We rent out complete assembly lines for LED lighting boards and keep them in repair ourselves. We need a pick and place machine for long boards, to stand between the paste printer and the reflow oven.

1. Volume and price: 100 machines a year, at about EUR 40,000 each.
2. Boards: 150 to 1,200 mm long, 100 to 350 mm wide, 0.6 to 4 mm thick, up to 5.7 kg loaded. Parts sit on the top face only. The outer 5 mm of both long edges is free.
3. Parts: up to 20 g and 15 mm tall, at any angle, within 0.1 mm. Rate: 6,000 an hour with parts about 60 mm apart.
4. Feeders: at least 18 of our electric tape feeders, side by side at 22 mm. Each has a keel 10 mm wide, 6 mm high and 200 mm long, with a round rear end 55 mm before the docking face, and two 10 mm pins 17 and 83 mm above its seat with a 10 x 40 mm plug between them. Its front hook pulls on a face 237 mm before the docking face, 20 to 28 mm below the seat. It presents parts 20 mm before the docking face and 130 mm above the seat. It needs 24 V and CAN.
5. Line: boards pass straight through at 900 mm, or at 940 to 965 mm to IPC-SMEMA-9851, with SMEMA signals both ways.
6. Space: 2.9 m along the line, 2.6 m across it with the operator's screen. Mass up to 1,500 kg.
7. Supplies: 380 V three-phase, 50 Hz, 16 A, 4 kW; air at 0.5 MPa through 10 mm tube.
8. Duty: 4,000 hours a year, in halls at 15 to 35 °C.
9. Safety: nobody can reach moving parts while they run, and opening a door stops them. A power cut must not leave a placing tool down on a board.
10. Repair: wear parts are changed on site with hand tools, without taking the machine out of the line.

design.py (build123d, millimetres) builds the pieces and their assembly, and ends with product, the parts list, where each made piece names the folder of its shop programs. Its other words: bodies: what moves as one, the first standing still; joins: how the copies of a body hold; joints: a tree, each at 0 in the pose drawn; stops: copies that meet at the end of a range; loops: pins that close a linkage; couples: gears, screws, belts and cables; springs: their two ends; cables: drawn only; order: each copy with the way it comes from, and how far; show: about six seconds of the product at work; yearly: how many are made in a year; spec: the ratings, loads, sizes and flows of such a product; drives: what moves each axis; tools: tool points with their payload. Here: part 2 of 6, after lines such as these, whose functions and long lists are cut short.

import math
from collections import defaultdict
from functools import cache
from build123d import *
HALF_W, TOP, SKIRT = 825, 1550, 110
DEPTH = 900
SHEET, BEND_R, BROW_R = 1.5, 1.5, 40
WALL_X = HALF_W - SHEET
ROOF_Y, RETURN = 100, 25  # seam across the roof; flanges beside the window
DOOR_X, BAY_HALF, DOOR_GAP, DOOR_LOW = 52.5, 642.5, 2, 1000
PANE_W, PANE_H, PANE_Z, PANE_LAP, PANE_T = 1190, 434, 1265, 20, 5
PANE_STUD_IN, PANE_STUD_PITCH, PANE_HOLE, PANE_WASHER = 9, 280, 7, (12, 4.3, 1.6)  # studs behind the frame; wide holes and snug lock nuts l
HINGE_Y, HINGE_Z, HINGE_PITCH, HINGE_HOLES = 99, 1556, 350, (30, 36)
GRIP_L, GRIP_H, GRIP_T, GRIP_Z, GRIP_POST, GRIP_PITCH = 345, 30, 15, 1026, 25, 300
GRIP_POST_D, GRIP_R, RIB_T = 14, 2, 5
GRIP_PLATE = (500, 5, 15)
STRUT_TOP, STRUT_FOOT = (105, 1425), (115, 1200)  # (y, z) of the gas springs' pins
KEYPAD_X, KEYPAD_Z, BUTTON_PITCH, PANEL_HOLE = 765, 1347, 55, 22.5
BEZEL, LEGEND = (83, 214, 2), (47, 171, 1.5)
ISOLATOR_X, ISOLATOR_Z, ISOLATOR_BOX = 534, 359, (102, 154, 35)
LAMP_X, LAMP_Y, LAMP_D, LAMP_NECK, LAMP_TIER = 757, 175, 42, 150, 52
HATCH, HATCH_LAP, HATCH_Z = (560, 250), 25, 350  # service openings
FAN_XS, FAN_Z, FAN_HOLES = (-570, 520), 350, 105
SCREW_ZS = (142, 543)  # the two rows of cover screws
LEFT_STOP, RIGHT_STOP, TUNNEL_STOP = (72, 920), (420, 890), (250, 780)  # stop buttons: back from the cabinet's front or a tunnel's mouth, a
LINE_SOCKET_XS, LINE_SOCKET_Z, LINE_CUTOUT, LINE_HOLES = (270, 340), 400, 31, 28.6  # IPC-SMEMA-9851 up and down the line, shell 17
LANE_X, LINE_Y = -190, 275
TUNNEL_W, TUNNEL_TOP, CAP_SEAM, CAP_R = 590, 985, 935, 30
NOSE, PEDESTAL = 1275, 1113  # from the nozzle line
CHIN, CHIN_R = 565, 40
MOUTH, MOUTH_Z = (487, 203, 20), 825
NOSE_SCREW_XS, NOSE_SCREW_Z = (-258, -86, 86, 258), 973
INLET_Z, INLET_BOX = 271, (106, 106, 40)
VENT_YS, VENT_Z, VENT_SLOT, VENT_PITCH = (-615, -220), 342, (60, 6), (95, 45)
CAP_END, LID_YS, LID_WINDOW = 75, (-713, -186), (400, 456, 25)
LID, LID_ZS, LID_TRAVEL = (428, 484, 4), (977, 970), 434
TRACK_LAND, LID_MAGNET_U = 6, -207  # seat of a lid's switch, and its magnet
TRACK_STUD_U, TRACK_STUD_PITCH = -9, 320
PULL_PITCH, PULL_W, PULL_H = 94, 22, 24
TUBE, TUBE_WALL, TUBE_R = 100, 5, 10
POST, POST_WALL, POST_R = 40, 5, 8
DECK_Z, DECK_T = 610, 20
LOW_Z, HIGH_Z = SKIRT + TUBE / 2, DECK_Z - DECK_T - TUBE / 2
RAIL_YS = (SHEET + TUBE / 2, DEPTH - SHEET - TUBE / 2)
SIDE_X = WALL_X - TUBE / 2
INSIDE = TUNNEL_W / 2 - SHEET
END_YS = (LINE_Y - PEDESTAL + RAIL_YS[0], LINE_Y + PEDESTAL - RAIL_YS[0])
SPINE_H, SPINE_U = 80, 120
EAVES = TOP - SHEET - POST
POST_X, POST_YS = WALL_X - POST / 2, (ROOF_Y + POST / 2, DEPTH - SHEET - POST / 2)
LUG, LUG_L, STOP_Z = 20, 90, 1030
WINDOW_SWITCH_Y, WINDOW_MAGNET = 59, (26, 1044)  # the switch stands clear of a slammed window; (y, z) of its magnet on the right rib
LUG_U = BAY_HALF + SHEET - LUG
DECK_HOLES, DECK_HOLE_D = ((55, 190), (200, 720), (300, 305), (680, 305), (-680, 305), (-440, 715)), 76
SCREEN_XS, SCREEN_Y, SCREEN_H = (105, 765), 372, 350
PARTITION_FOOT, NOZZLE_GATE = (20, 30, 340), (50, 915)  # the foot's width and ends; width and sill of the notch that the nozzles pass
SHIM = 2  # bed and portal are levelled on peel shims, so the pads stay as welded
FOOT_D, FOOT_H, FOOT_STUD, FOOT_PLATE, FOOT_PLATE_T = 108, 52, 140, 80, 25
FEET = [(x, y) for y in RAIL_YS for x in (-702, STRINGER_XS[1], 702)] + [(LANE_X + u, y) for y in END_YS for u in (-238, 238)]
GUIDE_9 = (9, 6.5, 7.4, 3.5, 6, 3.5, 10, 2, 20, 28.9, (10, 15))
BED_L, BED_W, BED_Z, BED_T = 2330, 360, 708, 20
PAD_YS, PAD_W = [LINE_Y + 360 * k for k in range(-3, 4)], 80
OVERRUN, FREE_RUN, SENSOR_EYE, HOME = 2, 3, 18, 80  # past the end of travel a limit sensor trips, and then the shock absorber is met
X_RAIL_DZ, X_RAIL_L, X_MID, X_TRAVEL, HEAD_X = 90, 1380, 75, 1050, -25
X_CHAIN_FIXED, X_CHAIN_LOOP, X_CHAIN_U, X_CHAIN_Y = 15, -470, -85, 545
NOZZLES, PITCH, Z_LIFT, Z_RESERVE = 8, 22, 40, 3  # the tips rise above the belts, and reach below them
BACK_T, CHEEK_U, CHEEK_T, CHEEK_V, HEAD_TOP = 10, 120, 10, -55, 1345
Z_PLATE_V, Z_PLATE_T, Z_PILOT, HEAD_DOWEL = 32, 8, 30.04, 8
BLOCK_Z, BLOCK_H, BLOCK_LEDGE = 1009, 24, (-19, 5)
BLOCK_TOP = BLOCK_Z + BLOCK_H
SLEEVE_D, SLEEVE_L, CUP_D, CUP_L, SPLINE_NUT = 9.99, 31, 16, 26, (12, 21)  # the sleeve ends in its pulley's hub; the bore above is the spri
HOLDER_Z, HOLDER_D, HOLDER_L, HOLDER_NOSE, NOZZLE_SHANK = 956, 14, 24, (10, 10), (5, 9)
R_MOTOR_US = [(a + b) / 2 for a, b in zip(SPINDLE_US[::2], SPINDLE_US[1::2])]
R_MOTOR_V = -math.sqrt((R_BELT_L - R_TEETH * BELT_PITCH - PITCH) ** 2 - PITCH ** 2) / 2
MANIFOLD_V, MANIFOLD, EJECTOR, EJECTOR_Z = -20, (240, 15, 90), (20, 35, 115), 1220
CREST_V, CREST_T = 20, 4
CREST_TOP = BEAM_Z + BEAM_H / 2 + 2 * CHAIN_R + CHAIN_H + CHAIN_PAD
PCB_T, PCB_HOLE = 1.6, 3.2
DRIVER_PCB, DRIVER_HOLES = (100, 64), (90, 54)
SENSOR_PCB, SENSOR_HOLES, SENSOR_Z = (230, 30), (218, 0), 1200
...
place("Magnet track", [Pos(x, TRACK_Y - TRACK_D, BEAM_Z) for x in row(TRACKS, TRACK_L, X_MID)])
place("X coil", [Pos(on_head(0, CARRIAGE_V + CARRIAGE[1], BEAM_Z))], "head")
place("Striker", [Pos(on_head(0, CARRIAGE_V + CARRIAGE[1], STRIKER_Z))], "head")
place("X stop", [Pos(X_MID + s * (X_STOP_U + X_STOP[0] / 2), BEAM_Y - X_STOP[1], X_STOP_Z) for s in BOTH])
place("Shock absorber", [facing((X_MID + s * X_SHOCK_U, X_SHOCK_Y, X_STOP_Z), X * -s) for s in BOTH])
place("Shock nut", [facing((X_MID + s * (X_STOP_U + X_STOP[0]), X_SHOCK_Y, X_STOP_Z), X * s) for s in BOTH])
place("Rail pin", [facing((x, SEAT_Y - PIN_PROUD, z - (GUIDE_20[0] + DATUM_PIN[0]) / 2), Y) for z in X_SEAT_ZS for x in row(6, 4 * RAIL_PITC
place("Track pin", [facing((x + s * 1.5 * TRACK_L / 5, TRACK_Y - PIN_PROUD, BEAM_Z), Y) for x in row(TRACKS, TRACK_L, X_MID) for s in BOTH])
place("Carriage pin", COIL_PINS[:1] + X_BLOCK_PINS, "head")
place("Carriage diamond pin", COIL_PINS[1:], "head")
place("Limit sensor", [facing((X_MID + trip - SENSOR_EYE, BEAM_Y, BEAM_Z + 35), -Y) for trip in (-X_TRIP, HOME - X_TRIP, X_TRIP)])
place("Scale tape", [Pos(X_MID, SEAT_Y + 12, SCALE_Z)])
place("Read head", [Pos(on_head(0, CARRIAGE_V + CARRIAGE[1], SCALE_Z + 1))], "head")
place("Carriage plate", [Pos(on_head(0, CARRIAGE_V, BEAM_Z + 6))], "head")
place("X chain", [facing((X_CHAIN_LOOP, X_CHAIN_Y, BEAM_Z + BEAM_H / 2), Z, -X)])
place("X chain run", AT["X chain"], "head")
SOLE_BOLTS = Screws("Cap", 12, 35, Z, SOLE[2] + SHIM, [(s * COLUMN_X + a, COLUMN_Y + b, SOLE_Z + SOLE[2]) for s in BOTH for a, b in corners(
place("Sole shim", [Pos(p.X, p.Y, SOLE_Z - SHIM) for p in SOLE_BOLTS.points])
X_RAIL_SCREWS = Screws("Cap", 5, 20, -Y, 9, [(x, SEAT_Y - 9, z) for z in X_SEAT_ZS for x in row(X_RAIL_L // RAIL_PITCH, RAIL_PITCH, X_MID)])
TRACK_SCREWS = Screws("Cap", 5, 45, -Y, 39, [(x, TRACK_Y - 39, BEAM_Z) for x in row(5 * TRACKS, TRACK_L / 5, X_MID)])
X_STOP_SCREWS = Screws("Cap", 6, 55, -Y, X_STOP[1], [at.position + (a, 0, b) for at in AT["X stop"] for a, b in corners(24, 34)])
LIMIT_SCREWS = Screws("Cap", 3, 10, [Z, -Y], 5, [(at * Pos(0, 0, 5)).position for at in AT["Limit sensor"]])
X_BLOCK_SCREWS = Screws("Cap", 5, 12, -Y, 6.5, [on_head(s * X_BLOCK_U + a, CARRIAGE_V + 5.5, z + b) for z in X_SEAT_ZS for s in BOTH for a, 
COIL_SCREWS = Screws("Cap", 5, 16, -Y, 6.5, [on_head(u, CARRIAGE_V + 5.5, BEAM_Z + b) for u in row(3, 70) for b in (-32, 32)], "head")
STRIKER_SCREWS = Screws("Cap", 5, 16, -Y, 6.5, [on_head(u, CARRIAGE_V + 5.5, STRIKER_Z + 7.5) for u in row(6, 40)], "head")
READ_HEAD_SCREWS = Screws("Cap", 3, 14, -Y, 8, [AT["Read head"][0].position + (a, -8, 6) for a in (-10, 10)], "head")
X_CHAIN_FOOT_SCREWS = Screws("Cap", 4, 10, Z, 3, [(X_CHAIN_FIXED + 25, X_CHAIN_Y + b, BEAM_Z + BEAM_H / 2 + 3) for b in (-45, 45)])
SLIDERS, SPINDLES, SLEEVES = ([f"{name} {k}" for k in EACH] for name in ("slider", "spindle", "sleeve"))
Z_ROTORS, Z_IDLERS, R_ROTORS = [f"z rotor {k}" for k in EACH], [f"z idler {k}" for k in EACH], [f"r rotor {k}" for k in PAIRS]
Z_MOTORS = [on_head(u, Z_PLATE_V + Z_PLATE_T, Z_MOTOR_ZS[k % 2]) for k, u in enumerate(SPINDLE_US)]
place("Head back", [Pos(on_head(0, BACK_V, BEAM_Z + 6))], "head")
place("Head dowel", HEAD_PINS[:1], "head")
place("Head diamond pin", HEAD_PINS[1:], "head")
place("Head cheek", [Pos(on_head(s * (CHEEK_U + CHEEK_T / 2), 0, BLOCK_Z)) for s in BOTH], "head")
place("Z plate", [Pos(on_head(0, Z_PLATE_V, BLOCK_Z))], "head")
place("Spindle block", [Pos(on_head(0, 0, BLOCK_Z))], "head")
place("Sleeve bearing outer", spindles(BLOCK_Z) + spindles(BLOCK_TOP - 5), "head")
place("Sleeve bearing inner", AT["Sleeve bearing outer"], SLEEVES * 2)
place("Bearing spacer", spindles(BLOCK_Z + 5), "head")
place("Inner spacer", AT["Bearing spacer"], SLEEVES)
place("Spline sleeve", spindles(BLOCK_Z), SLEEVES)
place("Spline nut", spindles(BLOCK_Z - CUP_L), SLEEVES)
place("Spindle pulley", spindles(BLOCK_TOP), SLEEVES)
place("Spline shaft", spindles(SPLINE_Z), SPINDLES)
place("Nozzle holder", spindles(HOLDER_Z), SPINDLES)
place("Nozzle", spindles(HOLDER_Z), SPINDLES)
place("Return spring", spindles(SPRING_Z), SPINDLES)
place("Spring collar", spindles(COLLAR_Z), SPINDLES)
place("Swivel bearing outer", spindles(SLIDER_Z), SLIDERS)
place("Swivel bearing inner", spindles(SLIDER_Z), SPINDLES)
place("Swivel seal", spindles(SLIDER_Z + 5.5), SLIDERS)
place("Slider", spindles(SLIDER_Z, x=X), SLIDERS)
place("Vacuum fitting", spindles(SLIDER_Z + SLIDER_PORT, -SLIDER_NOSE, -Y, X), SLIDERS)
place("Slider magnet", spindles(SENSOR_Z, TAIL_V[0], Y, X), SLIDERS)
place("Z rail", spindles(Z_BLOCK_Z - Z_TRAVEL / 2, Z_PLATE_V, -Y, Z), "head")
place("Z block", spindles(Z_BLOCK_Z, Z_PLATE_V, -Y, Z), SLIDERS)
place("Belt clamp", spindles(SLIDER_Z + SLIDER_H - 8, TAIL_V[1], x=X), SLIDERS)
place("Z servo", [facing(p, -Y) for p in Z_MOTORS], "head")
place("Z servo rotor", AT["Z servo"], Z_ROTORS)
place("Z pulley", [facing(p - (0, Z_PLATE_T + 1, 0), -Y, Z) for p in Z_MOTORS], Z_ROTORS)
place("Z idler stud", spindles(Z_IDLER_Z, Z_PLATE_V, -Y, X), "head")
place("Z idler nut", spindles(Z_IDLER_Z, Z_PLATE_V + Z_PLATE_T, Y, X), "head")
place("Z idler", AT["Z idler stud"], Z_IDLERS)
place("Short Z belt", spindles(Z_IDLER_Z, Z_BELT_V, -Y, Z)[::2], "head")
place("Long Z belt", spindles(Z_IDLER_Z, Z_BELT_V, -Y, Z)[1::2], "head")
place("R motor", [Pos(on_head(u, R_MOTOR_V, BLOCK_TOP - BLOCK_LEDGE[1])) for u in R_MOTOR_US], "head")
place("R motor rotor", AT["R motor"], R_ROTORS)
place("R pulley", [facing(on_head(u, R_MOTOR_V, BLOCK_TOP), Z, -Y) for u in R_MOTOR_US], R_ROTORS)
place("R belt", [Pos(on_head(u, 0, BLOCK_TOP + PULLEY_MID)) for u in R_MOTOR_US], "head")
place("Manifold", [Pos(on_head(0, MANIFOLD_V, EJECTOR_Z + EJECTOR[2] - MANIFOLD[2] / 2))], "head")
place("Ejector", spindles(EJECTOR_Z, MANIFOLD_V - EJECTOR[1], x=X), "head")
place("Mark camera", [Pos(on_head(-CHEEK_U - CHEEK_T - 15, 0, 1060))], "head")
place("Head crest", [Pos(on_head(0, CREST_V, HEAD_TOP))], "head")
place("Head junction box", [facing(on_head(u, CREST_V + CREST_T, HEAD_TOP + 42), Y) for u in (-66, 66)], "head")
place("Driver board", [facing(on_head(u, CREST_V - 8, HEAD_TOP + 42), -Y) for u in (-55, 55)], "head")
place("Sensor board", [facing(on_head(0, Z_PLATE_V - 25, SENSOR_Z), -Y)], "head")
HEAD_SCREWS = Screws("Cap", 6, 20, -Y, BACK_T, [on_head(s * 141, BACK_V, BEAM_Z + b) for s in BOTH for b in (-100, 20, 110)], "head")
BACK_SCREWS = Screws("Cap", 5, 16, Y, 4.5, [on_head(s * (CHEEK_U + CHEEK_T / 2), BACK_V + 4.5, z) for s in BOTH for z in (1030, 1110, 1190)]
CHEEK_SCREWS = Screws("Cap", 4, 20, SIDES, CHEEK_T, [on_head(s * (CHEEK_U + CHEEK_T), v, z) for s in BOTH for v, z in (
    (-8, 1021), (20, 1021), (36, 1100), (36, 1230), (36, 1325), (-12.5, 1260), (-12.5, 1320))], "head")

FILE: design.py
BLOCK_SCREWS = Screws("Cap", 4, 16, Y, Z_PLATE_T, [on_head(u, Z_PLATE_V + Z_PLATE_T, BLOCK_Z + BLOCK_H / 2) for u in row(3, 88)], "head")
Z_RAIL_SCREWS = Screws("Cap", 3, 8, -Y, 3, [(at * Pos(a, 0, 3)).position for at in AT["Z rail"] for a in (-30, 30)], "head")
SLIDER_SCREWS = Screws("Cap", 3, 10, -Y, 7.5, [(at * Pos(a, b, 17.5)).position for at in AT["Z block"] for a, b in corners(*GUIDE_9[10])], SLIDERS)
CLAMP_SCREWS = Screws("Cap", 3, 8, -Y, 2, [at.position + (0, -2, b) for at in AT["Belt clamp"] for b in (-4, 4)], SLIDERS)
Z_SERVO_SCREWS = Screws("Cap", 4, 12, -Y, Z_PLATE_T, [p + (s * 23 / math.sqrt(2), -Z_PLATE_T, s * 23 / math.sqrt(2)) for p in Z_MOTORS for s in BOTH], "head")
R_MOTOR_SCREWS = Screws("Cap", 2.5, 8, Z, BLOCK_LEDGE[1], [on_head(u + a, R_MOTOR_V + b, BLOCK_TOP) for u in R_MOTOR_US for a, b in corners(23, 23)], "head")
Z_SET_SCREWS = Screws("Set", 3, 4, Z, 0, [(at * Pos(8, 0, 3.5)).position for at in AT["Z pulley"]], Z_ROTORS)
R_SET_SCREWS = Screws("Set", 3, 4, -Y, 0, [(at * Pos(6.5, 0, 3.5)).position for at in AT["R pulley"]], R_ROTORS)
SLEEVE_SET_SCREWS = Screws("Set", 3, 4, -Y, 0, [(at * Pos(SLEEVE_D / 2 + 4, 0, 3.5)).position for at in AT["Spindle pulley"]], SLEEVES)
HOLDER_SET_SCREWS = Screws("Set", 3, 4, -Y, 0, [(at * Pos(HOLDER_D / 2, 0, HOLDER_L - 6)).position for at in AT["Nozzle holder"]], SPINDLES)
EJECTOR_SCREWS = Screws("Cap", 3, 40, -Y, EJECTOR[1], [at.position + (0, 0, z) for at in AT["Ejector"] for z in (35, 105)], "head")
MARK_CAMERA_SCREWS = Screws("Cap", 3, 35, -X, 30, [AT["Mark camera"][0].position + (-15, v, 0) for v in (-10, 10)], "head")
CREST_SCREWS = Screws("Cap", 4, 12, Z, CREST_T, [on_head(s * (CHEEK_U + CHEEK_T / 2), v, HEAD_TOP + CREST_T) for s in BOTH for v in (-22, 2)], "head")
HEAD_BOX_SCREWS = Screws("Button", 4, 8, Y, 3, [(at * Pos(a, 0, 3)).position for at in AT["Head junction box"] for a in (-50, 50)], "head")
X_CHAIN_TOP_SCREWS = Screws("Button", 4, 12, Z, CREST_T, [(HEAD_X + X_CHAIN_U, X_CHAIN_Y + b, CREST_TOP + CREST_T) for b in (-45, 45)], "head")
HEAD_BOARD_SCREWS = Screws("Cap", 3, 14, -Y, 8 + PCB_T, [(at * Pos(a, b, PCB_T)).position for at in AT["Driver board"] for a, b in corners(*DRIVER_HOLES)], "head")
SENSOR_BOARD_SCREWS = Screws("Cap", 3, 35, -Y, 25 + PCB_T, [(AT["Sensor board"][0] * Pos(a, b, PCB_T)).position for a, b in corners(*SENSOR_HOLES)], "head")
HEAD_SPACERS = place("Board spacer", [facing(p + (0, PCB_T, 0), Y) for p in HEAD_BOARD_SCREWS.points], "head")
place("Long spacer", [facing(p + (0, PCB_T, 0), Y) for p in SENSOR_BOARD_SCREWS.points], "head")

# Feeder bank and part camera
BANK_Y, BANK_LOW = BANK_YS[0] + LEG_L / 2, BANK_Z - BANK_T
place("Bank leg", [Pos(BANK_X, BANK_Y, DECK_Z) * Rot(0, 0, a) * Pos(-BANK_W / 2, 0, 0) for a in (0, 180)])
place("Feeder base", [Pos(BANK_X, BANK_YS[0], BANK_Z - BANK_T)])
place("Feeder upright", [Pos(BANK_X, BANK_YS[1] - UPRIGHT_T, BANK_Z)])
place("Bank clamp", [Pos(BANK_X - BANK_W / 2 - 10, BANK_YS[0] + 25, BANK_Z - 45)])
place("Bank strap", [facing((BANK_X + s * (BANK_W - LEG_T) / 2, BANK_YS[0], BANK_LOW - 3), -Y) for s in BOTH])
place("Latch rail", [Pos(BANK_X, BANK_YS[0] + LATCH_IN + LATCH_RAIL[1] / 2, BANK_LOW - LATCH_RAIL[2])])
place("Tape chute", [Pos(BANK_X, BANK_YS[1], CHUTE_Z)])
place("Feeder backplane", [facing((BANK_X, BANK_YS[1] + 8, BANK_Z + PORT_Z), -Y)])
STAND = Pos(CAMERA_X, LINE_Y - 15, 0) * HALF_TURN
place("Camera stand", [STAND * Pos(0, 0, DECK_Z)])
place("Part camera", [Pos(CAMERA_X, LINE_Y, CAMERA_Z)])
place("Reject tray", [STAND * Pos(REJECT_U, 0, TRAY_Z)])
place("Bay screen", [Pos(SCREEN_XS[0], SCREEN_Y, DECK_Z)])
place("Bay partition", [Pos(LANE_X + INSIDE, 0, DECK_Z)])
PARTITION_SCREWS = Screws("Button", 5, 10, Z, SHEET, [(LANE_X + INSIDE + 12, y, DECK_Z + SHEET) for y in row(3, 130, sum(PARTITION_FOOT[1:]) / 2)])
JAMB_SCREWS = Screws("Button", 5, 10, X, SHEET, [(LANE_X + TUNNEL_W / 2, AT["Tunnel post"][1].position.Y, z) for z in (665, 860)])
LATCH_SCREWS = Screws("Cap", 4, 16, -Z, LATCH_RAIL[2], [AT["Latch rail"][0].position + (a, 0, 0) for a in row(4, 6 * PITCH)])
CHUTE_SCREWS = Screws("Button", 4, 10, Y, SHEET, [(x, BANK_YS[1] + SHEET, BANK_Z - BANK_T / 2) for x in row(3, 6 * PITCH, BANK_X)])
STRAP_SCREWS = Screws("Cap", 4, 10, -Y, STRAP[2], [(at * Pos(a, b, STRAP[2])).position for at in AT["Bank strap"] for a, b in corners(*STRAP_HOLES)])
BAY_SCREWS = Screws("Button", 5, 10, Z, SHEET, [(x, SCREEN_Y - 15, DECK_Z + SHEET) for x in row(3, 230, sum(SCREEN_XS) / 2)])
LEG_BOLTS = Screws("Cap", 8, 30, Z, LEG_FOOT[1], [(BANK_X + a, BANK_Y + b, DECK_Z + LEG_FOOT[1]) for a, b in corners(BANK_W - 68, 150)])
BASE_SCREWS = Screws("Cap", 6, 25, Z, 13, [(BANK_X + a, BANK_Y + b, BANK_Z - 7) for a, b in corners(BANK_W - LEG_T, 100)])
UPRIGHT_SCREWS = Screws("Cap", 6, 30, -Z, BANK_T, [(x, BANK_YS[1] - UPRIGHT_T / 2, BANK_Z - BANK_T) for x in row(4, 6 * PITCH, BANK_X)])
BANK_CLAMP_SCREWS = Screws("Cap", 6, 30, -X, 20, [AT["Bank clamp"][0].position + (-10, 0, b) for b in (-25, 33)])
BACKPLANE_SCREWS = Screws("Cap", 3, 16, Y, 8, [(x, BANK_YS[1] + 8, BANK_Z + PORT_Z + b) for x in row(4, FEEDER_HOLES[0], BANK_X) for b in row(2, FEEDER_HOLES[1])])
place("Backplane spacer", [facing(p - (0, PCB_T, 0), -Y) for p in BACKPLANE_SCREWS.points])
STAND_BOLTS = Screws("Cap", 6, 16, Z, STAND_T, [(STAND * Pos(a, 40, DECK_Z + STAND_T)).position for a in row(2, 28, sum(STAND_XS) / 2)])
PART_CAMERA_SCREWS = Screws("Cap", 3, 10, -Y, STAND_T, [(STAND * Pos(a, STAND_T, CAMERA_Z)).position for a in (-10, 10)])
REJECT_SCREWS = Screws("Button", 4, 6, Y, 2, [(AT["Reject tray"][0] * Pos(a, -2, 20)).position for a in (-6, 6)])

# Electrics
TABLE_PORTS, HEAD_PORTS = row(6, 10), row(5, 16)
place("Drive tray", [Pos(-TRAY[0] / 2 - 5, DEPTH / 2, SKIRT + TUBE)])
place("Computer tray", [Pos(TRAY[0] / 2 + 5, DEPTH / 2, SKIRT + TUBE)])
for unit, (spots, _) in UNITS.items():
    place(unit, [Pos(x, y, TRAY_TOP) for x, y in spots])
for unit, (ys, _) in DIN_UNITS.items():
    place(unit, [Pos(DIN_AT[0], y, TRAY_TOP + 7.5) for y in ys])
place("DIN rail", [Pos(*DIN_AT, TRAY_TOP)])
place("Air unit", [Pos(*AIR_AT, TRAY_TOP)])
place("IO board", [Pos(*IO_AT, TRAY_TOP + 8)])
TRAY_SCREWS = Screws("Cap", 5, 12, Z, TRAY_T, [(a, DEPTH / 2 + b, TRAY_TOP) for a, b in corners(2 * SIDE_X + 40, 460)])
UNIT_SCREWS = Screws("Button", 4, 8, Z, 3, [(x + s * (size[0] / 2 + 8), y, TRAY_TOP + 3) for spots, size in UNITS.values() for x, y in spots for s in BOTH]
                     + [(AIR_AT[0] + a, AIR_AT[1], TRAY_TOP + 3) for a in (-48, 48)])
DIN_SCREWS = Screws("Button", 4, 6, Z, 1, [(DIN_AT[0], y, TRAY_TOP + 1) for y in row(2, DIN_L - 24, DIN_AT[1])])
IO_SCREWS = Screws("Cap", 3, 14, Z, 8 + PCB_T, [(IO_AT[0] + a, IO_AT[1] + b, TRAY_TOP + 8 + PCB_T) for a, b in corners(*IO_HOLES)])
IO_SPACERS = place("Board spacer", [Pos(p.X, p.Y, TRAY_TOP) for p in IO_SCREWS.points])

# Covers
APRON_XS = (LANE_X + TUNNEL_W / 2, DOOR_X + BAY_HALF - 1)
HATCHES = [facing((s * HALF_W, DEPTH / 2, HATCH_Z), X * s, Y * s) for s in BOTH] + [facing((x, DEPTH, PANE_Z), Y, -X) for x in (-370, 370)]
place("Left pillar", [Pos(-WALL_X, 0, SKIRT)])
place("Right pillar", [Pos(WALL_X, 0, SKIRT)])
place("Left wall", [Pos(-HALF_W, 0, SKIRT)])

place("Right wall", [Pos(WALL_X, 0, SKIRT)])
place("Rear wall", [Pos(0, DEPTH, SKIRT)])
place("Roof", [Pos(0, ROOF_Y, TOP - SHEET)])
place("Apron", [Pos(APRON_XS[0], 0, SKIRT)])
place("Isolator box", [facing((ISOLATOR_X, SHEET + ISOLATOR_BOX[2], ISOLATOR_Z), -Y)])
place("Service panel", HATCHES[:2])
place("Rear pane", HATCHES[2:])
place("Fan", [facing((x, DEPTH - SHEET, FAN_Z), -Y) for x in FAN_XS])
place("Keypad bezel", [facing((KEYPAD_X, 0, KEYPAD_Z), -Y)])
place("Keypad plate", [facing((KEYPAD_X, -BEZEL[2], KEYPAD_Z), -Y)])
KEYS = [facing((KEYPAD_X, -BEZEL[2] - LEGEND[2], z), -Y) for z in row(3, -BUTTON_PITCH, KEYPAD_Z)]
for key, at in zip(("Start button", "Pause button", "Reset button"), KEYS):
    place(key, [at])
place("Isolator plate", [facing((ISOLATOR_X, ISOLATOR_BOX[2], ISOLATOR_Z + 28), -Y)])
place("Isolator", [AT["Isolator plate"][0] * Pos(0, 0, 3)])
place("Key switch", [facing((ISOLATOR_X, ISOLATOR_BOX[2], ISOLATOR_Z - 46), -Y)])
place("Stop button", [facing((HALF_W, *RIGHT_STOP), X), facing((-HALF_W, *LEFT_STOP), -X)]
      + [facing((LANE_X + s * TUNNEL_W / 2, LINE_Y + e * (NOSE - SHEET - TUNNEL_STOP[0]), TUNNEL_STOP[1]), X * s) for s, e in ((-1, -1), (-1, 1), (1, 1))])
place("Contact block", [at * Pos(0, 0, -SHEET - BEZEL[2] - LEGEND[2]) for at in KEYS] + [at * Pos(0, 0, -SHEET) for at in AT["Key switch"] + AT["Stop button"]])
place("Isolator body", [AT["Isolator plate"][0] * Pos(0, 0, -SHEET)])
place("Lamp base", [Pos(LAMP_X, LAMP_Y, TOP)])
place("Lamp stem", AT["Lamp base"])
for k, tier in enumerate(("Green tier", "Amber tier", "Red tier", "Lamp cap")):
    place(tier, [Pos(LAMP_X, LAMP_Y, TOP + LAMP_NECK + k * LAMP_TIER)])
FRONT_SCREWS = Screws("Button", 5, 10, -Y, SHEET, [(x, 0, z) for x in (-722, 183, 600, 722) for z in SCREW_ZS])
APRON_SCREWS = Screws("Button", 5, 10, Z, SHEET, [(x, 15, DECK_Z + SHEET) for x in row(2, 360, BANK_X)])
WALL_SCREWS = Screws("Button", 5, 10, SIDES, SHEET, [(s * HALF_W, y, z) for s in BOTH for y, z in
                     [(y, z) for y in (150, 750) for z in SCREW_ZS] + [(y, z) for y in POST_YS for z in (1080, 1460)]])
REAR_SCREWS = Screws("Button", 5, 10, Y, SHEET, [(x, DEPTH, z) for x in (-722, 183, 722) for z in SCREW_ZS] + [(s * POST_X, DEPTH, z) for s in BOTH for z in (1000, 1430)])
ROOF_SCREWS = Screws("Button", 5, 10, Z, SHEET, [(s * POST_X, y, TOP) for s in BOTH for y in row(2, 480, sum(POST_YS) / 2)] + [(0, POST_YS[1], TOP)])
HATCH_HOLES = corners(HATCH[0] + HATCH_LAP, HATCH[1] - 50)
HATCH_SCREWS = Screws("Button", 5, 10, SIDES, SHEET, [(at * Pos(a, b, SHEET)).position for at in HATCHES[:2] for a, b in HATCH_HOLES])
REAR_PANE_SCREWS = Screws("Button", 5, 12, Y, PANE_T, [(at * Pos(a, b, PANE_T)).position for at in HATCHES[2:] for a, b in HATCH_HOLES])
place("Clinch nut", [at * Pos(a, b, -SHEET) * Rot(180, 0, 0) for at in HATCHES for a, b in HATCH_HOLES])
place("Grommet", [facing((WALL_X, PIVOT[1] + 55, BRACKET_Z - 25), X)])
FAN_SCREWS = Screws("Button", 4, 12, Y, SHEET, [(x + a, DEPTH, FAN_Z + b) for x in FAN_XS for a, b in corners(FAN_HOLES, FAN_HOLES)])

# Tunnels
NOSE_Y, TAIL_END = LINE_Y - NOSE + SHEET, LINE_Y + NOSE - SHEET
place("Nose plate", [t * Pos(0, -NOSE, CHIN) for t in TUNNELS])
place("Pedestal plate", [t * Pos(0, -PEDESTAL, SKIRT) for t in TUNNELS])
place("Inlet box", [t * facing((0, SHEET - PEDESTAL + INLET_BOX[2], INLET_Z), -Y) for t in TUNNELS])
place("Button side", [Pos(LANE_X - TUNNEL_W / 2, NOSE_Y, SKIRT)])
place("Front tunnel side", [Pos(LANE_X + INSIDE, NOSE_Y, SKIRT)])
place("Rear tunnel side", [Pos(LANE_X + u, TAIL_END, SKIRT) * HALF_TURN for u in (-INSIDE, TUNNEL_W / 2)])
place("Front cant rail", [Pos(LANE_X + s * (INSIDE - 5), NOSE_Y, CAP_SEAM) for s in BOTH])
place("Rear cant rail", [Pos(LANE_X + s * (INSIDE - 5), DEPTH - SHEET, CAP_SEAM) for s in BOTH])
place("Front cap", [Pos(LANE_X, NOSE_Y, TUNNEL_TOP)])
place("Rear cap", [Pos(LANE_X, TAIL_END, TUNNEL_TOP) * HALF_TURN])
place("Cap bar", [t * Pos(0, SHEET - NOSE, TUNNEL_TOP - SHEET - 10) for t in TUNNELS])
place("Lid track", [Pos(LANE_X, sum(LID_YS) / 2, TUNNEL_TOP - SHEET) * Rot(0, 0, a) * Pos(-LID[0] / 2 - 0.4, 0, 0) for a in (0, 180)])
place("Track stud", [at * facing((TRACK_STUD_U, y, 0), -Z) for at in AT["Lid track"] for y in row(4, TRACK_STUD_PITCH)])
place("Track nut", [at * Pos(0, 0, TRACK_LAND) for at in AT["Track stud"]])
LIDS = ["front lid", "rear lid"]
place("Lid", [Pos(LANE_X, y, z) * Rot(0, 0, a) for y, z, a in zip(LID_YS, LID_ZS, (0, 180))], LIDS)
place("Lid handle", [at * Pos(0, (PULL_W - LID_WINDOW[1]) / 2, LID[2]) for at in AT["Lid"]], LIDS)
place("Lid magnet", [at * Pos(LID_MAGNET_U, 0, 0.5) for at in AT["Lid"]], LIDS)
place("Lid switch", [at * facing((TRACK_STUD_U, (LID_YS[0] - LID_YS[1]) / 2 - SENSOR_EYE, -TRACK_LAND), -Z, Y) for at in AT["Lid track"]])
place("Line socket", [facing((x, DEPTH - SHEET, LINE_SOCKET_Z), Y) for x in LINE_SOCKET_XS])
place("Air inlet", [AT["Inlet box"][0] * Pos(0, 0, SHEET)])
place("Mains gland", [AT["Inlet box"][1] * Pos(0, 0, SHEET)])
place("Mains plug", [facing((200, LINE_Y + PEDESTAL + 90, 32), X)])
place("Panel nut", [at * Pos(0, 0, -SHEET - 5) for at in AT["Air inlet"] + AT["Mains gland"] + AT["Lamp base"]])
NOSE_SCREWS = Screws("Button", 4, 10, ENDS, SHEET, [(LANE_X + u, LINE_Y + e * NOSE, NOSE_SCREW_Z) for e in BOTH for u in NOSE_SCREW_XS])
PEDESTAL_SCREWS = Screws("Button", 5, 10, ENDS, SHEET, [(LANE_X + u, LINE_Y + e * PEDESTAL, 146) for e in BOTH for u in (-43, 43)])
FLANK_SCREWS = Screws("Button", 5, 10, SIDES, SHEET, [(LANE_X + s * TUNNEL_W / 2, -30, z) for s in BOTH for z in SCREW_ZS])
LINE_SCREWS = Screws("Cap", 3, 8, Y, SHEET, [(at * Pos(a, b, SHEET)).position for at in AT["Line socket"] for a, b in corners(LINE_HOLES, LINE_HOLES)])
CANT_SCREWS = Screws("Cap", 5, 40, [Y, -Y], 30, [(at.position.X, at.position.Y + d, CAP_SEAM - 8) for at, d in zip(AT["Tunnel post"], (15, 15, -15, -15))])
CAP_SCREWS = Screws("Button", 4, 10, SIDES * 2, SHEET, [(LANE_X + s * TUNNEL_W / 2, at.position.Y, CAP_SEAM + 9) for at, s in zip(AT["Tunnel post"], BOTH * 2)])
LID_SWITCH_SCREWS = Screws("Cap", 3, 10, -Z, 5, [(at * Pos(0, 0, 5)).position for at in AT["Lid switch"]])
PULL_SCREWS = Screws("Button", 5, 10, -Z, LID[2], [(at * Pos(a, 0, -LID[2])).position for at in AT["Lid handle"] for a in row(2, PULL_PITCH)], LIDS)

# Window
HINGE_XS = row(4, HINGE_PITCH, DOOR_X)
STRUT_XS = [DOOR_X + s * (LUG_U - 8.7) for s in BOTH]
STRUT_WAY = Vector(0, STRUT_FOOT[0] - STRUT_TOP[0], STRUT_FOOT[1] - STRUT_TOP[1]).normalized()
place("Window frame", [Pos(DOOR_X, 0, DOOR_LOW)], "window")
place("Window rib", [Pos(DOOR_X + u, 0, DOOR_LOW) for u in (-LUG_U - RIB_T, LUG_U)], "window")
place("Hinge bar", [Pos(DOOR_X, HINGE_Y - HINGE_HOLES[1] / 2, TOP - SHEET - 6)], "window")
place("Pane", [facing((DOOR_X, SHEET + PANE_T, PANE_Z), -Y)], "window")
PANE_STUDS = [(x, s * (PANE_H / 2 + PANE_STUD_IN)) for s in BOTH for x in row(5, PANE_STUD_PITCH)] + corners(PANE_W + 2 * PANE_STUD_IN, 0)
place("Pane stud", [facing((DOOR_X + a, SHEET, PANE_Z + b), Y) for a, b in PANE_STUDS], "window")
place("Pane washer", [at * Pos(0, 0, PANE_T) for at in AT["Pane stud"]], "window")
place("Pane nut", [at * Pos(0, 0, PANE_WASHER[2]) for at in AT["Pane washer"]], "window")
place("Grip bar", [Pos(DOOR_X, -GRIP_POST - GRIP_T, GRIP_Z)], "window")
place("Grip post", [facing((x, 0, GRIP_Z - 6), -Y) for x in row(2, GRIP_PITCH, DOOR_X)], "window")
place("Grip plate", [Pos(DOOR_X, SHEET, GRIP_Z - 6)], "window")
place("Roof leaf", [Pos(x, HINGE_Y, HINGE_Z) for x in HINGE_XS])
place("Window leaf", AT["Roof leaf"], "window")
place("Strut tube", [facing((x, *STRUT_TOP), STRUT_WAY) for x in STRUT_XS], ["left strut", "right strut"])
place("Strut rod", [facing((x, *STRUT_FOOT), -STRUT_WAY) for x in STRUT_XS], ["left strut rod", "right strut rod"])
place("Strut pin", [facing((DOOR_X + s * LUG_U, *p), X * -s) for p in (STRUT_TOP, STRUT_FOOT) for s in BOTH], ["window", "frame"])
place("Strut spacer", AT["Strut pin"], ["window", "frame"])
place("Buffer", [facing(at.position, -Y) for at in AT["Door lug"][:2]])
place("Window switch", [Pos(AT["Door lug"][1].position.X - 3, WINDOW_SWITCH_Y, STOP_Z + LUG / 2) * Rot(0, 0, -90)])
place("Window magnet", [facing((DOOR_X + LUG_U + RIB_T, *WINDOW_MAGNET), X)], "window")
GRIP_SCREWS = Screws("Cap", 5, 40, Y, GRIP_PLATE[1] + SHEET + GRIP_POST, [at.position + (0, SHEET + GRIP_PLATE[1], 0) for at in AT["Grip post"]], "window")
HINGE_SCREWS = Screws("Button", 5, 12, Z, 4 + SHEET, [(x + a, HINGE_Y + b, TOP + 4) for b in row(2, HINGE_HOLES[1]) for x in HINGE_XS for a in row(2, HINGE_HOLES[0])], ["window", "frame"])
SWITCH_SCREW = Screws("Cap", 3, 10, Z, 5, [AT["Window switch"][0].position + (0, 20, 5)])

# Console
CONSOLE = Pos(*PIVOT, 0) * Rot(0, 0, CONSOLE_TURN)
DESK = CONSOLE * Pos(*SHELF_AT, SHELF_Z)
place("Console bracket", [Pos(HALF_W, PIVOT[1], BRACKET_Z)])
place("Friction washer", [Pos(*PIVOT, BRACKET_Z + BRACKET[2])])
place("Pivot spring", [Pos(*PIVOT, ARM_Z + ARM[2])])
place("Pivot screw", [Pos(*PIVOT, BRACKET_Z + BRACKET[2] - PIVOT_SINK)])
place("Console pin", [CONSOLE * Rot(0, 0, a) * Pos(-ARM_TAIL - CONSOLE_PIN[0] / 2, s * CONSOLE_PIN_AT, BRACKET_Z + BRACKET[2] - CONSOLE_PIN[1] / 2) for s, a in zip(BOTH, (0, CONSOLE_SWING))])
place("Console arm", [CONSOLE * Pos(0, 0, ARM_Z)], "console")
place("Shelf", [DESK], "console")
place("Monitor", [DESK * Pos(0, 90, 0)], "console")
place("Keyboard", [DESK * Pos(-70, -55, 0)], "console")
place("Mouse", [DESK * Pos(205, -55, 0)], "console")
CONSOLE_BOLTS = Screws("Cap", 8, 60, -X, POST + SHEET, [(WALL_X - POST, PIVOT[1], BRACKET_Z + b) for b in (20, 80)])
SHELF_SCREWS = Screws("Button", 5, 12, Z, SHELF_T, [(CONSOLE * Pos(a, 0, SHELF_Z)).position for a in (60, 250, 440)], "console")
MONITOR_SCREWS = Screws("Button", 4, 10, -Z, SHELF_T, [(AT["Monitor"][0] * Pos(a, b, -SHELF_T)).position for a, b in corners(180, 44)], "console")

# The base and each coated cover have an earth stud on a masked spot: its place, its way and that of its tag
EARTHED = {"Left wall-1": ((-WALL_X, 130, 300), X, Z), "Right wall-1": ((WALL_X, 130, 300), -X, Z), "Rear wall-1": ((180, DEPTH - SHEET, 300), -Y, Z), "Apron-1": ((240, SHEET, 300), Y, Z),
           **{f"Pedestal plate-{n}": ((LANE_X - 100, LINE_Y + e * (PEDESTAL - SHEET), 300), Y * -e, Z) for n, e in enumerate(BOTH, 1)},
           **{f"Service panel-{n}": ((s * HALF_W, DEPTH / 2 + s * 200, 300), X * -s, Z) for n, s in enumerate(BOTH, 1)},
           "Sill-1": ((DIN_AT[0] + 100, RAIL_YS[0] + 25, SKIRT + TUBE), Z, Y), "Roof-1": ((690, 160, TOP - SHEET), -Z, X),
           "Window frame-1": ((650, 58, TOP - SHEET), -Z, Y), "Shelf-1": ((DESK * Pos(-190, 85, -SHELF_T)).position, -Z, Plane(DESK).y_dir)}
EARTH_BODIES = [BODY[cover] for cover in EARTHED]
place("Earth stud", [facing(point, way, tag.cross(way)) for point, way, tag in EARTHED.values()], EARTH_BODIES)
place("Earth tag", [at * Pos(0, 0, STUD_FLANGE) for at in AT["Earth stud"]], EARTH_BODIES)
place("Earth nut", [at * Pos(0, 0, STUD_FLANGE + 1) for at in AT["Earth stud"]], EARTH_BODIES)


# ---------------------------------------------------------------- features
ON = (Align.CENTER, Align.CENTER, Align.MIN)  # stands on z = 0
BEHIND = (Align.CENTER, Align.MIN, Align.CENTER)  # its front face is y = 0
UPRIGHT = (Align.CENTER, Align.MIN, Align.MIN)  # both
CUT = Mode.SUBTRACT


def outline(points, mode=Mode.ADD):
    """Sketches a polygon; a third number rounds that corner."""
    ends = []
    for a, b, c in zip(points[-1:] + points, points, points[1:] + points[:1]):
        corner = Vector(b[:2])
        if len(b) < 3:
            ends.append([corner])
            continue
        back, on = (Vector(a[:2]) - corner).normalized(), (Vector(c[:2]) - corner).normalized()
        half = math.acos(back.dot(on)) / 2
        ends.append([corner + back * (b[2] / math.tan(half)), corner + (back + on).normalized() * (b[2] / math.sin(half) - b[2]), corner + on * (b[2] / math.tan(half))])
    edges = []
    for here, after in zip(ends, ends[1:] + ends[:1]):
        if len(here) == 3:
            edges.append(Edge.make_three_point_arc(*here))
        if (after[0] - here[-1]).length > 1e-6:
            edges.append(Edge.make_line(here[-1], after[0]))
    face = Face(Wire(edges))
    add(face if face.normal_at().Z > 0 else -face, mode=mode)


def folded(points, t):
    """Sketches sheet with square bends. The metal lies left of the path; a third number is the inside radius."""
    ways = [(Vector(b[:2]) - Vector(a[:2])).normalized() for a, b in zip(points, points[1:])]
    near, far = [], []
    for k, p in enumerate(points):
        beside = ways[max(k - 1, 0):k + 1]
        q = Vector(p[:2]) + sum((Z.cross(w) * t for w in beside), Vector())
        if len(beside) == 1:
            near.append(p)
            far.append((q.X, q.Y))
            continue
        r, left = p[2] if len(p) > 2 else t, beside[0].cross(beside[1]).Z > 0
        near.append((*p[:2], r + t * left))
        far.append((q.X, q.Y, r + t * (not left)))
    outline(near + far[::-1])


def block(xs, ys, zs, mode=Mode.ADD):
    """A box between limits."""
    with Locations((min(xs), min(ys), min(zs))):
        Box(*(abs(b - a) for a, b in (xs, ys, zs)), align=Align.MIN, mode=mode)


def boss(points, way, d, length, mode=Mode.ADD):
    """Cylinders that start at points and run along way."""
    with Locations(*[facing(p, way) for p in points]):
        Cylinder(d / 2, length, align=ON, mode=mode)


def bore(points, way, d, depth, lead=0):
    """Flat-bottomed holes, with a lead-in chamfer if given."""
    boss(points, way, d, depth, CUT)
    if lead:
        with Locations(*[facing(p, way) for p in points]):
            Cone(d / 2 + lead, d / 2, lead, align=ON, mode=CUT)


def turned(profile, mode=Mode.ADD):
    """Revolves a profile of (diameter, z) about z."""
    with BuildSketch(Plane.XZ) as section:
        outline([(p[0] / 2, *p[1:]) for p in profile])
    revolve(section.sketch, Axis.Z, mode=mode)


def slots(plane, points, width, slide, depth, turn=0):
    """Slots in which what passes can slide so far."""
    with BuildSketch(plane) as sketch, Locations(*points):
        SlotOverall(width + slide, width, rotation=turn)
    extrude(sketch.sketch, amount=depth, mode=CUT)


def hexagon(across, z, height, mode=Mode.ADD, turn=0):
    with BuildSketch(Plane.XY.offset(z)) as flats:
        RegularPolygon(across / 2, 6, major_radius=False, rotation=turn)
    extrude(flats.sketch, amount=height, mode=mode)


def box_tube(plane, w, h, wall, r, length):
    """A length of hollow section, centred on the plane."""
    with BuildSketch(plane) as section:
        RectangleRounded(w, h, r)
        RectangleRounded(w - 2 * wall, h - 2 * wall, r - wall, mode=CUT)
    extrude(section.sketch, amount=length / 2, both=True)


def meeting(build, piece, screws, depths):
    """The screws of a set that run into a copy of the piece: head point and way in, in the piece's coordinates."""
    solid, found = build.part.solids()[0], {}
    box = solid.bounding_box()
    for at in AT[piece]:
        local = Plane(at).to_local_coords
        for p, w in zip(screws.points, screws.ways):
            start = local(p)
            way = local(p - w) - start
            probes = [q for q in (start + way * d for d in depths) if all(a <= v <= b for a, v, b in zip(box.min, q, box.max))]
            key = tuple(round(v, 2) for v in (*start, *way))
            if key not in found and any(solid.is_inside(q) for q in probes):
                found[key] = (start, way)
    return found.values()


def clear(build, piece, *sets, sunk=0):
    """Clearance holes for screws that pass through the piece; sunk is the depth of a counterbore."""
    tools = []
    for s in sets:
        for p, way in meeting(build, piece, s, [0.4 + k for k in range(math.ceil(s.grip - 0.4))]):
            tools.append(Solid.make_cylinder(METRIC[s.d][1] / 2, s.grip, Plane(p, z_dir=way)))
            if sunk:
                tools.append(Solid.make_cylinder(METRIC[s.d][2] / 2 + 0.5, sunk, Plane(p, z_dir=-way)))
    add(tools, mode=CUT)


def thread(piece, d, start, end, male=False, pitch=None):
    THREADS[piece].append({"male": male, "d": d, "pitch": pitch or METRIC[d][0], "from": [round(v, 3) for v in start], "to": [round(v, 3) for v in end]})


def tapped(build, piece, mouths, d, depth, drilled=True):
    """Tapped holes from (mouth, way in). A blind one is drilled two pitches deeper; one that would leave a skin goes through."""
    solid, pitch, tools = build.part.solids()[0], METRIC[d][0], []
    for mouth, way in mouths:
        plane, reach = Plane(mouth, z_dir=way), depth + 2 * pitch + 0.3 * d + 0.8
        wall = next((k / 2 for k in range(1, int(2 * reach) + 1) if not solid.is_inside(plane.origin + way * (k / 2 + 0.01))), None) if drilled else None
        tools.append(Solid.make_cylinder(d / 2, wall + 1 if wall else depth, plane))
        if drilled and not wall:
            tools.append(Solid.make_cylinder(round(d - pitch + 0.01, 1) / 2, 2 * pitch, plane.offset(depth)))
        thread(piece, d, plane.origin, plane.origin + way * (wall or depth))
    add(tools, mode=CUT)


def tap(build, piece, *sets, drilled=True):
    """Tapped holes for screws that end in the piece, 1.5 pitches deeper than their tips."""
    for s in sets:
        mouths = [(p + way * s.grip, way) for p, way in meeting(build, piece, s, [s.grip + 0.4])]
        tapped(build, piece, mouths, s.d, math.ceil(s.length - s.grip + 1.5 * METRIC[s.d][0]) if drilled else s.length - s.grip + 0.6, drilled)


def pin_holes(piece, pins, face, way, d, depth, lead=0):
    """Reamed holes for pins, in the first copy of a piece: they start on the face through that point and run along way."""
    points = [Plane(AT[piece][0]).to_local_coords(at.position) for at in pins]
    bore([p - way * (p - Vector(face)).dot(way) for p in points], way, d, depth, lead)


# ---------------------------------------------------------------- welded base
@cache
def make_sill():
    with BuildPart() as sill:
        box_tube(Plane.YZ, TUBE, TUBE, TUBE_WALL, TUBE_R, 2 * WALL_X)
        bore([(x, 0, -TUBE / 2) for x, _ in FEET[:3]], Z, 22, TUBE_WALL)  # room for the feet's studs
        tap(sill, "Sill", FRONT_SCREWS, REAR_SCREWS)
    return sill.part


@cache
def make_top_rail():
    with BuildPart() as rail:
        box_tube(Plane.YZ, TUBE, TUBE, TUBE_WALL, TUBE_R, 2 * WALL_X)
        tap(rail, "Top rail", FRONT_SCREWS, REAR_SCREWS)
    return rail.part


def vented_tube(length):
    """A base tube along y that is welded shut at both ends."""
    box_tube(Plane.XZ, TUBE, TUBE, TUBE_WALL, TUBE_R, length)
    bore([(0, 0, -TUBE / 2)], Z, 7, TUBE_WALL)


@cache
def make_cross_rail():
    with BuildPart() as rail:
        vented_tube(RAIL_YS[1] - RAIL_YS[0] - TUBE)
        tap(rail, "Cross rail", WALL_SCREWS, TRAY_SCREWS)
    return rail.part


@cache
def make_front_stringer():
    with BuildPart() as stringer:
        vented_tube(RAIL_YS[0] - END_YS[0] - TUBE)
        tap(stringer, "Front stringer", FLANK_SCREWS)
    return stringer.part


@cache
def make_rear_stringer():
    with BuildPart() as stringer:
        vented_tube(END_YS[1] - RAIL_YS[1] - TUBE)
    return stringer.part


@cache
def make_end_rail():
    with BuildPart() as rail:
        box_tube(Plane.YZ, TUBE, TUBE, TUBE_WALL, TUBE_R, 2 * INSIDE)
        bore([(x - LANE_X, 0, -TUBE / 2) for x, _ in FEET[-2:]], Z, 22, TUBE_WALL)
        tap(rail, "End rail", PEDESTAL_SCREWS)
    return rail.part


@cache
def make_leg():
    with BuildPart() as leg:
        box_tube(Plane.XY, TUBE, TUBE, TUBE_WALL, TUBE_R, HIGH_Z - LOW_Z - TUBE)
        bore([(-TUBE / 2, 0, 0)], X, 7, TUBE_WALL)  # vent
    return leg.part


@cache
def make_foot_plate():
    with BuildPart() as plate:
        Box(FOOT_PLATE, FOOT_PLATE, FOOT_PLATE_T, align=ON)
        Hole(20 / 2)  # M20
    return plate.part


@cache
def make_deck():
    with BuildPart() as deck:
        with BuildSketch():
            Rectangle(2 * WALL_X - 4, DEPTH - 2 * SHEET - 4)
            with Locations(*[(x, y - DEPTH / 2) for x, y in DECK_HOLES]):  # cable ways
                Circle(DECK_HOLE_D / 2, mode=CUT)
        extrude(amount=DECK_T)
        tap(deck, "Deck", LEG_BOLTS, STAND_BOLTS, Y_CHAIN_FOOT_SCREWS, APRON_SCREWS, BAY_SCREWS, PARTITION_SCREWS)
    return deck.part


@cache
def make_packer():
    with BuildPart() as packer:
        Box(BED_W, PAD_W, DECK_T, align=ON)
    return packer.part


@cache
def make_spine():
    with BuildPart() as spine:
        box_tube(Plane.XZ, TUBE, SPINE_H, TUBE_WALL, TUBE_R, PAD_YS[-1] - PAD_YS[0] + PAD_W + 20)
    return spine.part


@cache
def make_bed_pad():
    with BuildPart() as pad:
        Box(BED_W, PAD_W, BED_Z - SHIM - DECK_Z - SPINE_H, align=ON)
        tap(pad, "Bed pad", BED_BOLTS)
    return pad.part


@cache
def make_post():
    with BuildPart() as post:
        box_tube(Plane.XY, POST, POST, POST_WALL, POST_R, EAVES - DECK_Z)
        tap(post, "Post", WALL_SCREWS, REAR_SCREWS)
    return post.part


@cache
def make_console_post():
    with BuildPart() as post:
        Box(POST, POST, EAVES - DECK_Z)  # solid, for the console's bolts
        clear(post, "Console post", CONSOLE_BOLTS)
    return post.part


@cache
def make_roof_rail():
    with BuildPart() as rail:
        box_tube(Plane.YZ, POST, POST, POST_WALL, POST_R, 2 * WALL_X)
        tap(rail, "Roof rail", HINGE_SCREWS, ROOF_SCREWS)
    return rail.part


@cache
def make_roof_tie():
    with BuildPart() as tie:
        box_tube(Plane.XZ, POST, POST, POST_WALL, POST_R, POST_YS[1] - POST_YS[0] - POST)
        tap(tie, "Roof tie", ROOF_SCREWS)
    return tie.part


@cache
def make_door_lug():
    with BuildPart() as lug:
        Box(LUG, LUG_L, LUG, align=BEHIND)
        tapped(lug, "Door lug", [((0, 0, 0), Y)], 6, 12)  # buffer
        tapped(lug, "Door lug", [((-LUG / 2, STRUT_FOOT[0] - AT["Door lug"][0].position.Y, 0), X)], 5, LUG)  # gas spring's pin
        tap(lug, "Door lug", SWITCH_SCREW)
    return lug.part


@cache
def make_tunnel_post():
    with BuildPart() as post:
        Box(10, 30, TUNNEL_TOP - CAP_R - DECK_Z, align=ON)
        clear(post, "Tunnel post", CANT_SCREWS)
        tap(post, "Tunnel post", CAP_SCREWS, JAMB_SCREWS)
    return post.part


# ---------------------------------------------------------------- cabinet covers
def brow(low, back):
    """Sketches the cabinet's front from height low, rolled over the top as far as back."""
    folded([(back, TOP - low), (0, TOP - low, BROW_R - SHEET), (0, 0)], SHEET)


def pillar(way, width, flange_from):
    """A front pillar that runs from the side wall along way, with a return flange beside the window."""
    flange_to, edge = TOP - BROW_R - 20 - SKIRT, way * width
    with BuildSketch(Plane.YZ) as section:
        brow(SKIRT, ROOF_Y)
    extrude(section.sketch, amount=edge)
    block((edge, edge - way * (SHEET + BEND_R)), (0, SHEET), (flange_from, flange_to), CUT)
    for z in (flange_from - 2, flange_to):  # bend reliefs
        block((edge, edge - way * 5), (0, SHEET), (z, z + 2), CUT)
    with BuildSketch(Plane.XY.offset(flange_from)) as flange:
        folded([(edge - way * 10, 0), (edge, 0), (edge, RETURN)][::way], SHEET)
    extrude(flange.sketch, amount=flange_to - flange_from)


@cache
def make_left_pillar():
    width = WALL_X + DOOR_X - BAY_HALF
    with BuildPart() as cover:
        pillar(1, width, DOOR_LOW + 10 - SKIRT)
        block((width, WALL_X + LANE_X - TUNNEL_W / 2 - 0.5), (0, SHEET), (0, DOOR_LOW - DOOR_GAP - SKIRT))  # reaches to the tunnel
        clear(cover, "Left pillar", FRONT_SCREWS)
    return cover.part


@cache
def make_right_pillar():
    with BuildPart() as cover:
        pillar(-1, WALL_X - DOOR_X - BAY_HALF, DECK_Z + 6 - SKIRT)
        bore([(KEYPAD_X - WALL_X, 0, at.position.Z - SKIRT) for at in KEYS], Y, PANEL_HOLE, SHEET)
        clear(cover, "Right pillar", FRONT_SCREWS)
    return cover.part


def clinch_holes():
    """Sketches the holes for a service panel's clinch nuts."""
    with Locations(*HATCH_HOLES):
        Circle(6.4 / 2, mode=CUT)


def side_wall(button):
    with BuildSketch(Plane.YZ) as blank:
        outline([(0, 0), (DEPTH, 0), (DEPTH, TOP - SKIRT), (0, TOP - SKIRT, BROW_R)])
        with Locations((DEPTH / 2, HATCH_Z - SKIRT)):
            RectangleRounded(*HATCH, 10, mode=CUT)
            clinch_holes()
        with Locations((button[0], button[1] - SKIRT)):
            Circle(PANEL_HOLE / 2, mode=CUT)
    extrude(blank.sketch, amount=SHEET)


@cache
def make_left_wall():
    with BuildPart() as wall:
        side_wall(LEFT_STOP)
        clear(wall, "Left wall", WALL_SCREWS)
    return wall.part


@cache
def make_right_wall():
    with BuildPart() as wall:
        side_wall(RIGHT_STOP)
        bore([AT["Grommet"][0].position - AT["Right wall"][0].position], X, 25, SHEET)  # console cables
        clear(wall, "Right wall", WALL_SCREWS, CONSOLE_BOLTS)
    return wall.part


@cache
def make_rear_wall():
    left, right, head = LANE_X - TUNNEL_W / 2 - 0.5, LANE_X + TUNNEL_W / 2 + 0.5, TUNNEL_TOP + 0.5 - SKIRT
    with BuildPart() as wall:
        with BuildSketch(Plane.XZ):
            outline([(-WALL_X, 0), (left, 0), (left, head, CAP_R), (right, head, CAP_R), (right, 0), (WALL_X, 0), (WALL_X, TOP - SKIRT), (-WALL_X, TOP - SKIRT)])
            with Locations(*[(at.position.X, at.position.Z - SKIRT) for at in HATCHES[2:]]):
                RectangleRounded(*HATCH, 10, mode=CUT)
                clinch_holes()
            with Locations(*[(x, FAN_Z - SKIRT) for x in FAN_XS]), GridLocations(1, 11, 1, 9):
                SlotOverall(90, VENT_SLOT[1], mode=CUT)
            with Locations(*[(x, LINE_SOCKET_Z - SKIRT) for x in LINE_SOCKET_XS]):
                Circle(LINE_CUTOUT / 2, mode=CUT)
        extrude(amount=SHEET)
        clear(wall, "Rear wall", REAR_SCREWS, FAN_SCREWS, LINE_SCREWS)
    return wall.part


@cache
def make_roof():
    with BuildPart() as roof:
        Box(2 * WALL_X, DEPTH - SHEET - ROOF_Y, SHEET, align=UPRIGHT)
        bore([(LAMP_X, LAMP_Y - ROOF_Y, 0)], Z, PANEL_HOLE, SHEET)
        clear(roof, "Roof", ROOF_SCREWS, HINGE_SCREWS)
    return roof.part


@cache
def make_apron():
    with BuildPart() as apron:
        with BuildSketch(Plane.YZ):
            folded([(RETURN, DECK_Z + SHEET - SKIRT), (0, DECK_Z + SHEET - SKIRT), (0, 0)], SHEET)
        extrude(amount=APRON_XS[1] - APRON_XS[0])
        with BuildSketch(Plane.XZ), Locations((ISOLATOR_X - APRON_XS[0], ISOLATOR_Z - SKIRT)):
            RectangleRounded(ISOLATOR_BOX[0] - 2 * SHEET, ISOLATOR_BOX[1] - 2 * SHEET, 3)
        extrude(amount=-SHEET, mode=CUT)
        clear(apron, "Apron", FRONT_SCREWS, APRON_SCREWS)
    return apron.part


@cache
def make_bay_screen():
    with BuildPart() as screen:
        with BuildSketch(Plane.YZ):
            folded([(-RETURN, 0), (0, 0), (0, SCREEN_H)], SHEET)
        extrude(amount=SCREEN_XS[1] - SCREEN_XS[0])
        clear(screen, "Bay screen", BAY_SCREWS)
    return screen.part


@cache
def make_bay_partition():  # shuts the feeder bay off from the table and its drag chain
    (foot, first, last), rise = PARTITION_FOOT, 6
    gate, sill, seam = row(2, NOZZLE_GATE[0], LINE_Y), NOZZLE_GATE[1] - DECK_Z, CAP_SEAM - 0.5 - DECK_Z
    with BuildPart() as partition:
        with BuildSketch(Plane.YZ):
            outline([(0.5, rise), (SCREEN_Y, rise), (SCREEN_Y, SCREEN_H), (gate[1], SCREEN_H, 5), (gate[1], sill, 5), (gate[0], sill, 5), (gate[0], SCREEN_H, 5),
                     (CAP_END + 1, SCREEN_H, 5), (CAP_END + 1, seam), (0.5, seam)])
        extrude(amount=SHEET)
        with BuildSketch(Plane.XZ.offset(-last)):
            folded([(0, rise), (0, 0), (foot, 0)], SHEET)
        extrude(amount=last - first)
        clear(partition, "Bay partition", PARTITION_SCREWS, JAMB_SCREWS)
    return partition.part


def pan(w, h, depth):
    """A tray with four flanges and open corners."""
    for plane, across, along in ((Plane.XZ, w, h), (Plane.YZ, h, w)):
        with BuildSketch(plane) as section:
            folded([(-across / 2, depth), (-across / 2, 0), (across / 2, 0), (across / 2, depth)], SHEET)
        extrude(section.sketch, amount=along / 2 - SHEET - BEND_R - 0.5, both=True)


@cache
def make_isolator_box():
    with BuildPart() as box:
        pan(*ISOLATOR_BOX)
        bore([(0, AT[name][0].position.Z - ISOLATOR_Z, 0) for name in ("Isolator", "Key switch")], Z, PANEL_HOLE, SHEET)
    return box.part


@cache
def make_inlet_box():
    with BuildPart() as box:
        pan(*INLET_BOX)
        Hole(PANEL_HOLE / 2)
    return box.part


def vents():
    """Sketches a field of eighteen staggered slots."""
    for count in ((3, 4), (2, 3)):
        with GridLocations(*VENT_PITCH, *count):
            SlotOverall(*VENT_SLOT, mode=CUT)


@cache
def make_service_panel():
    with BuildPart() as panel:
        with BuildSketch():
            RectangleRounded(HATCH[0] + 2 * HATCH_LAP, HATCH[1] + 2 * HATCH_LAP, 10)
            vents()
        extrude(amount=SHEET)
        clear(panel, "Service panel", HATCH_SCREWS)
    return panel.part


@cache
def make_rear_pane():
    with BuildPart() as pane:
        with BuildSketch():
            RectangleRounded(HATCH[0] + 2 * HATCH_LAP, HATCH[1] + 2 * HATCH_LAP, 10)
        extrude(amount=PANE_T)
        clear(pane, "Rear pane", REAR_PANE_SCREWS)
    return pane.part


def keypad(w, h, t, r):
    with BuildSketch() as blank:
        RectangleRounded(w, h, r)
        with GridLocations(1, BUTTON_PITCH, 1, 3):
            Circle(PANEL_HOLE / 2, mode=CUT)
    extrude(blank.sketch, amount=t)


@cache
def make_keypad_bezel():
    with BuildPart() as bezel:
        keypad(*BEZEL, 10)
    return bezel.part


@cache
def make_keypad_plate():
    with BuildPart() as plate:
        keypad(*LEGEND, 4)
    return plate.part


# ---------------------------------------------------------------- tunnels
@cache
def make_nose_plate():
    height = TUNNEL_TOP - CHIN
    with BuildPart() as nose:
        with BuildSketch(Plane.YZ):
            folded([(0, height), (0, 0, CHIN_R - SHEET), (NOSE - PEDESTAL + SHEET, 0)], SHEET)
        extrude(amount=TUNNEL_W / 2, both=True)
        fillet(nose.edges().filter_by(Axis.Y).group_by(Axis.Z)[-1], CAP_R)
        with BuildSketch(Plane.XZ), Locations((0, MOUTH_Z - CHIN)):
            RectangleRounded(*MOUTH)
        extrude(amount=-SHEET, mode=CUT)
        clear(nose, "Nose plate", NOSE_SCREWS)
    return nose.part
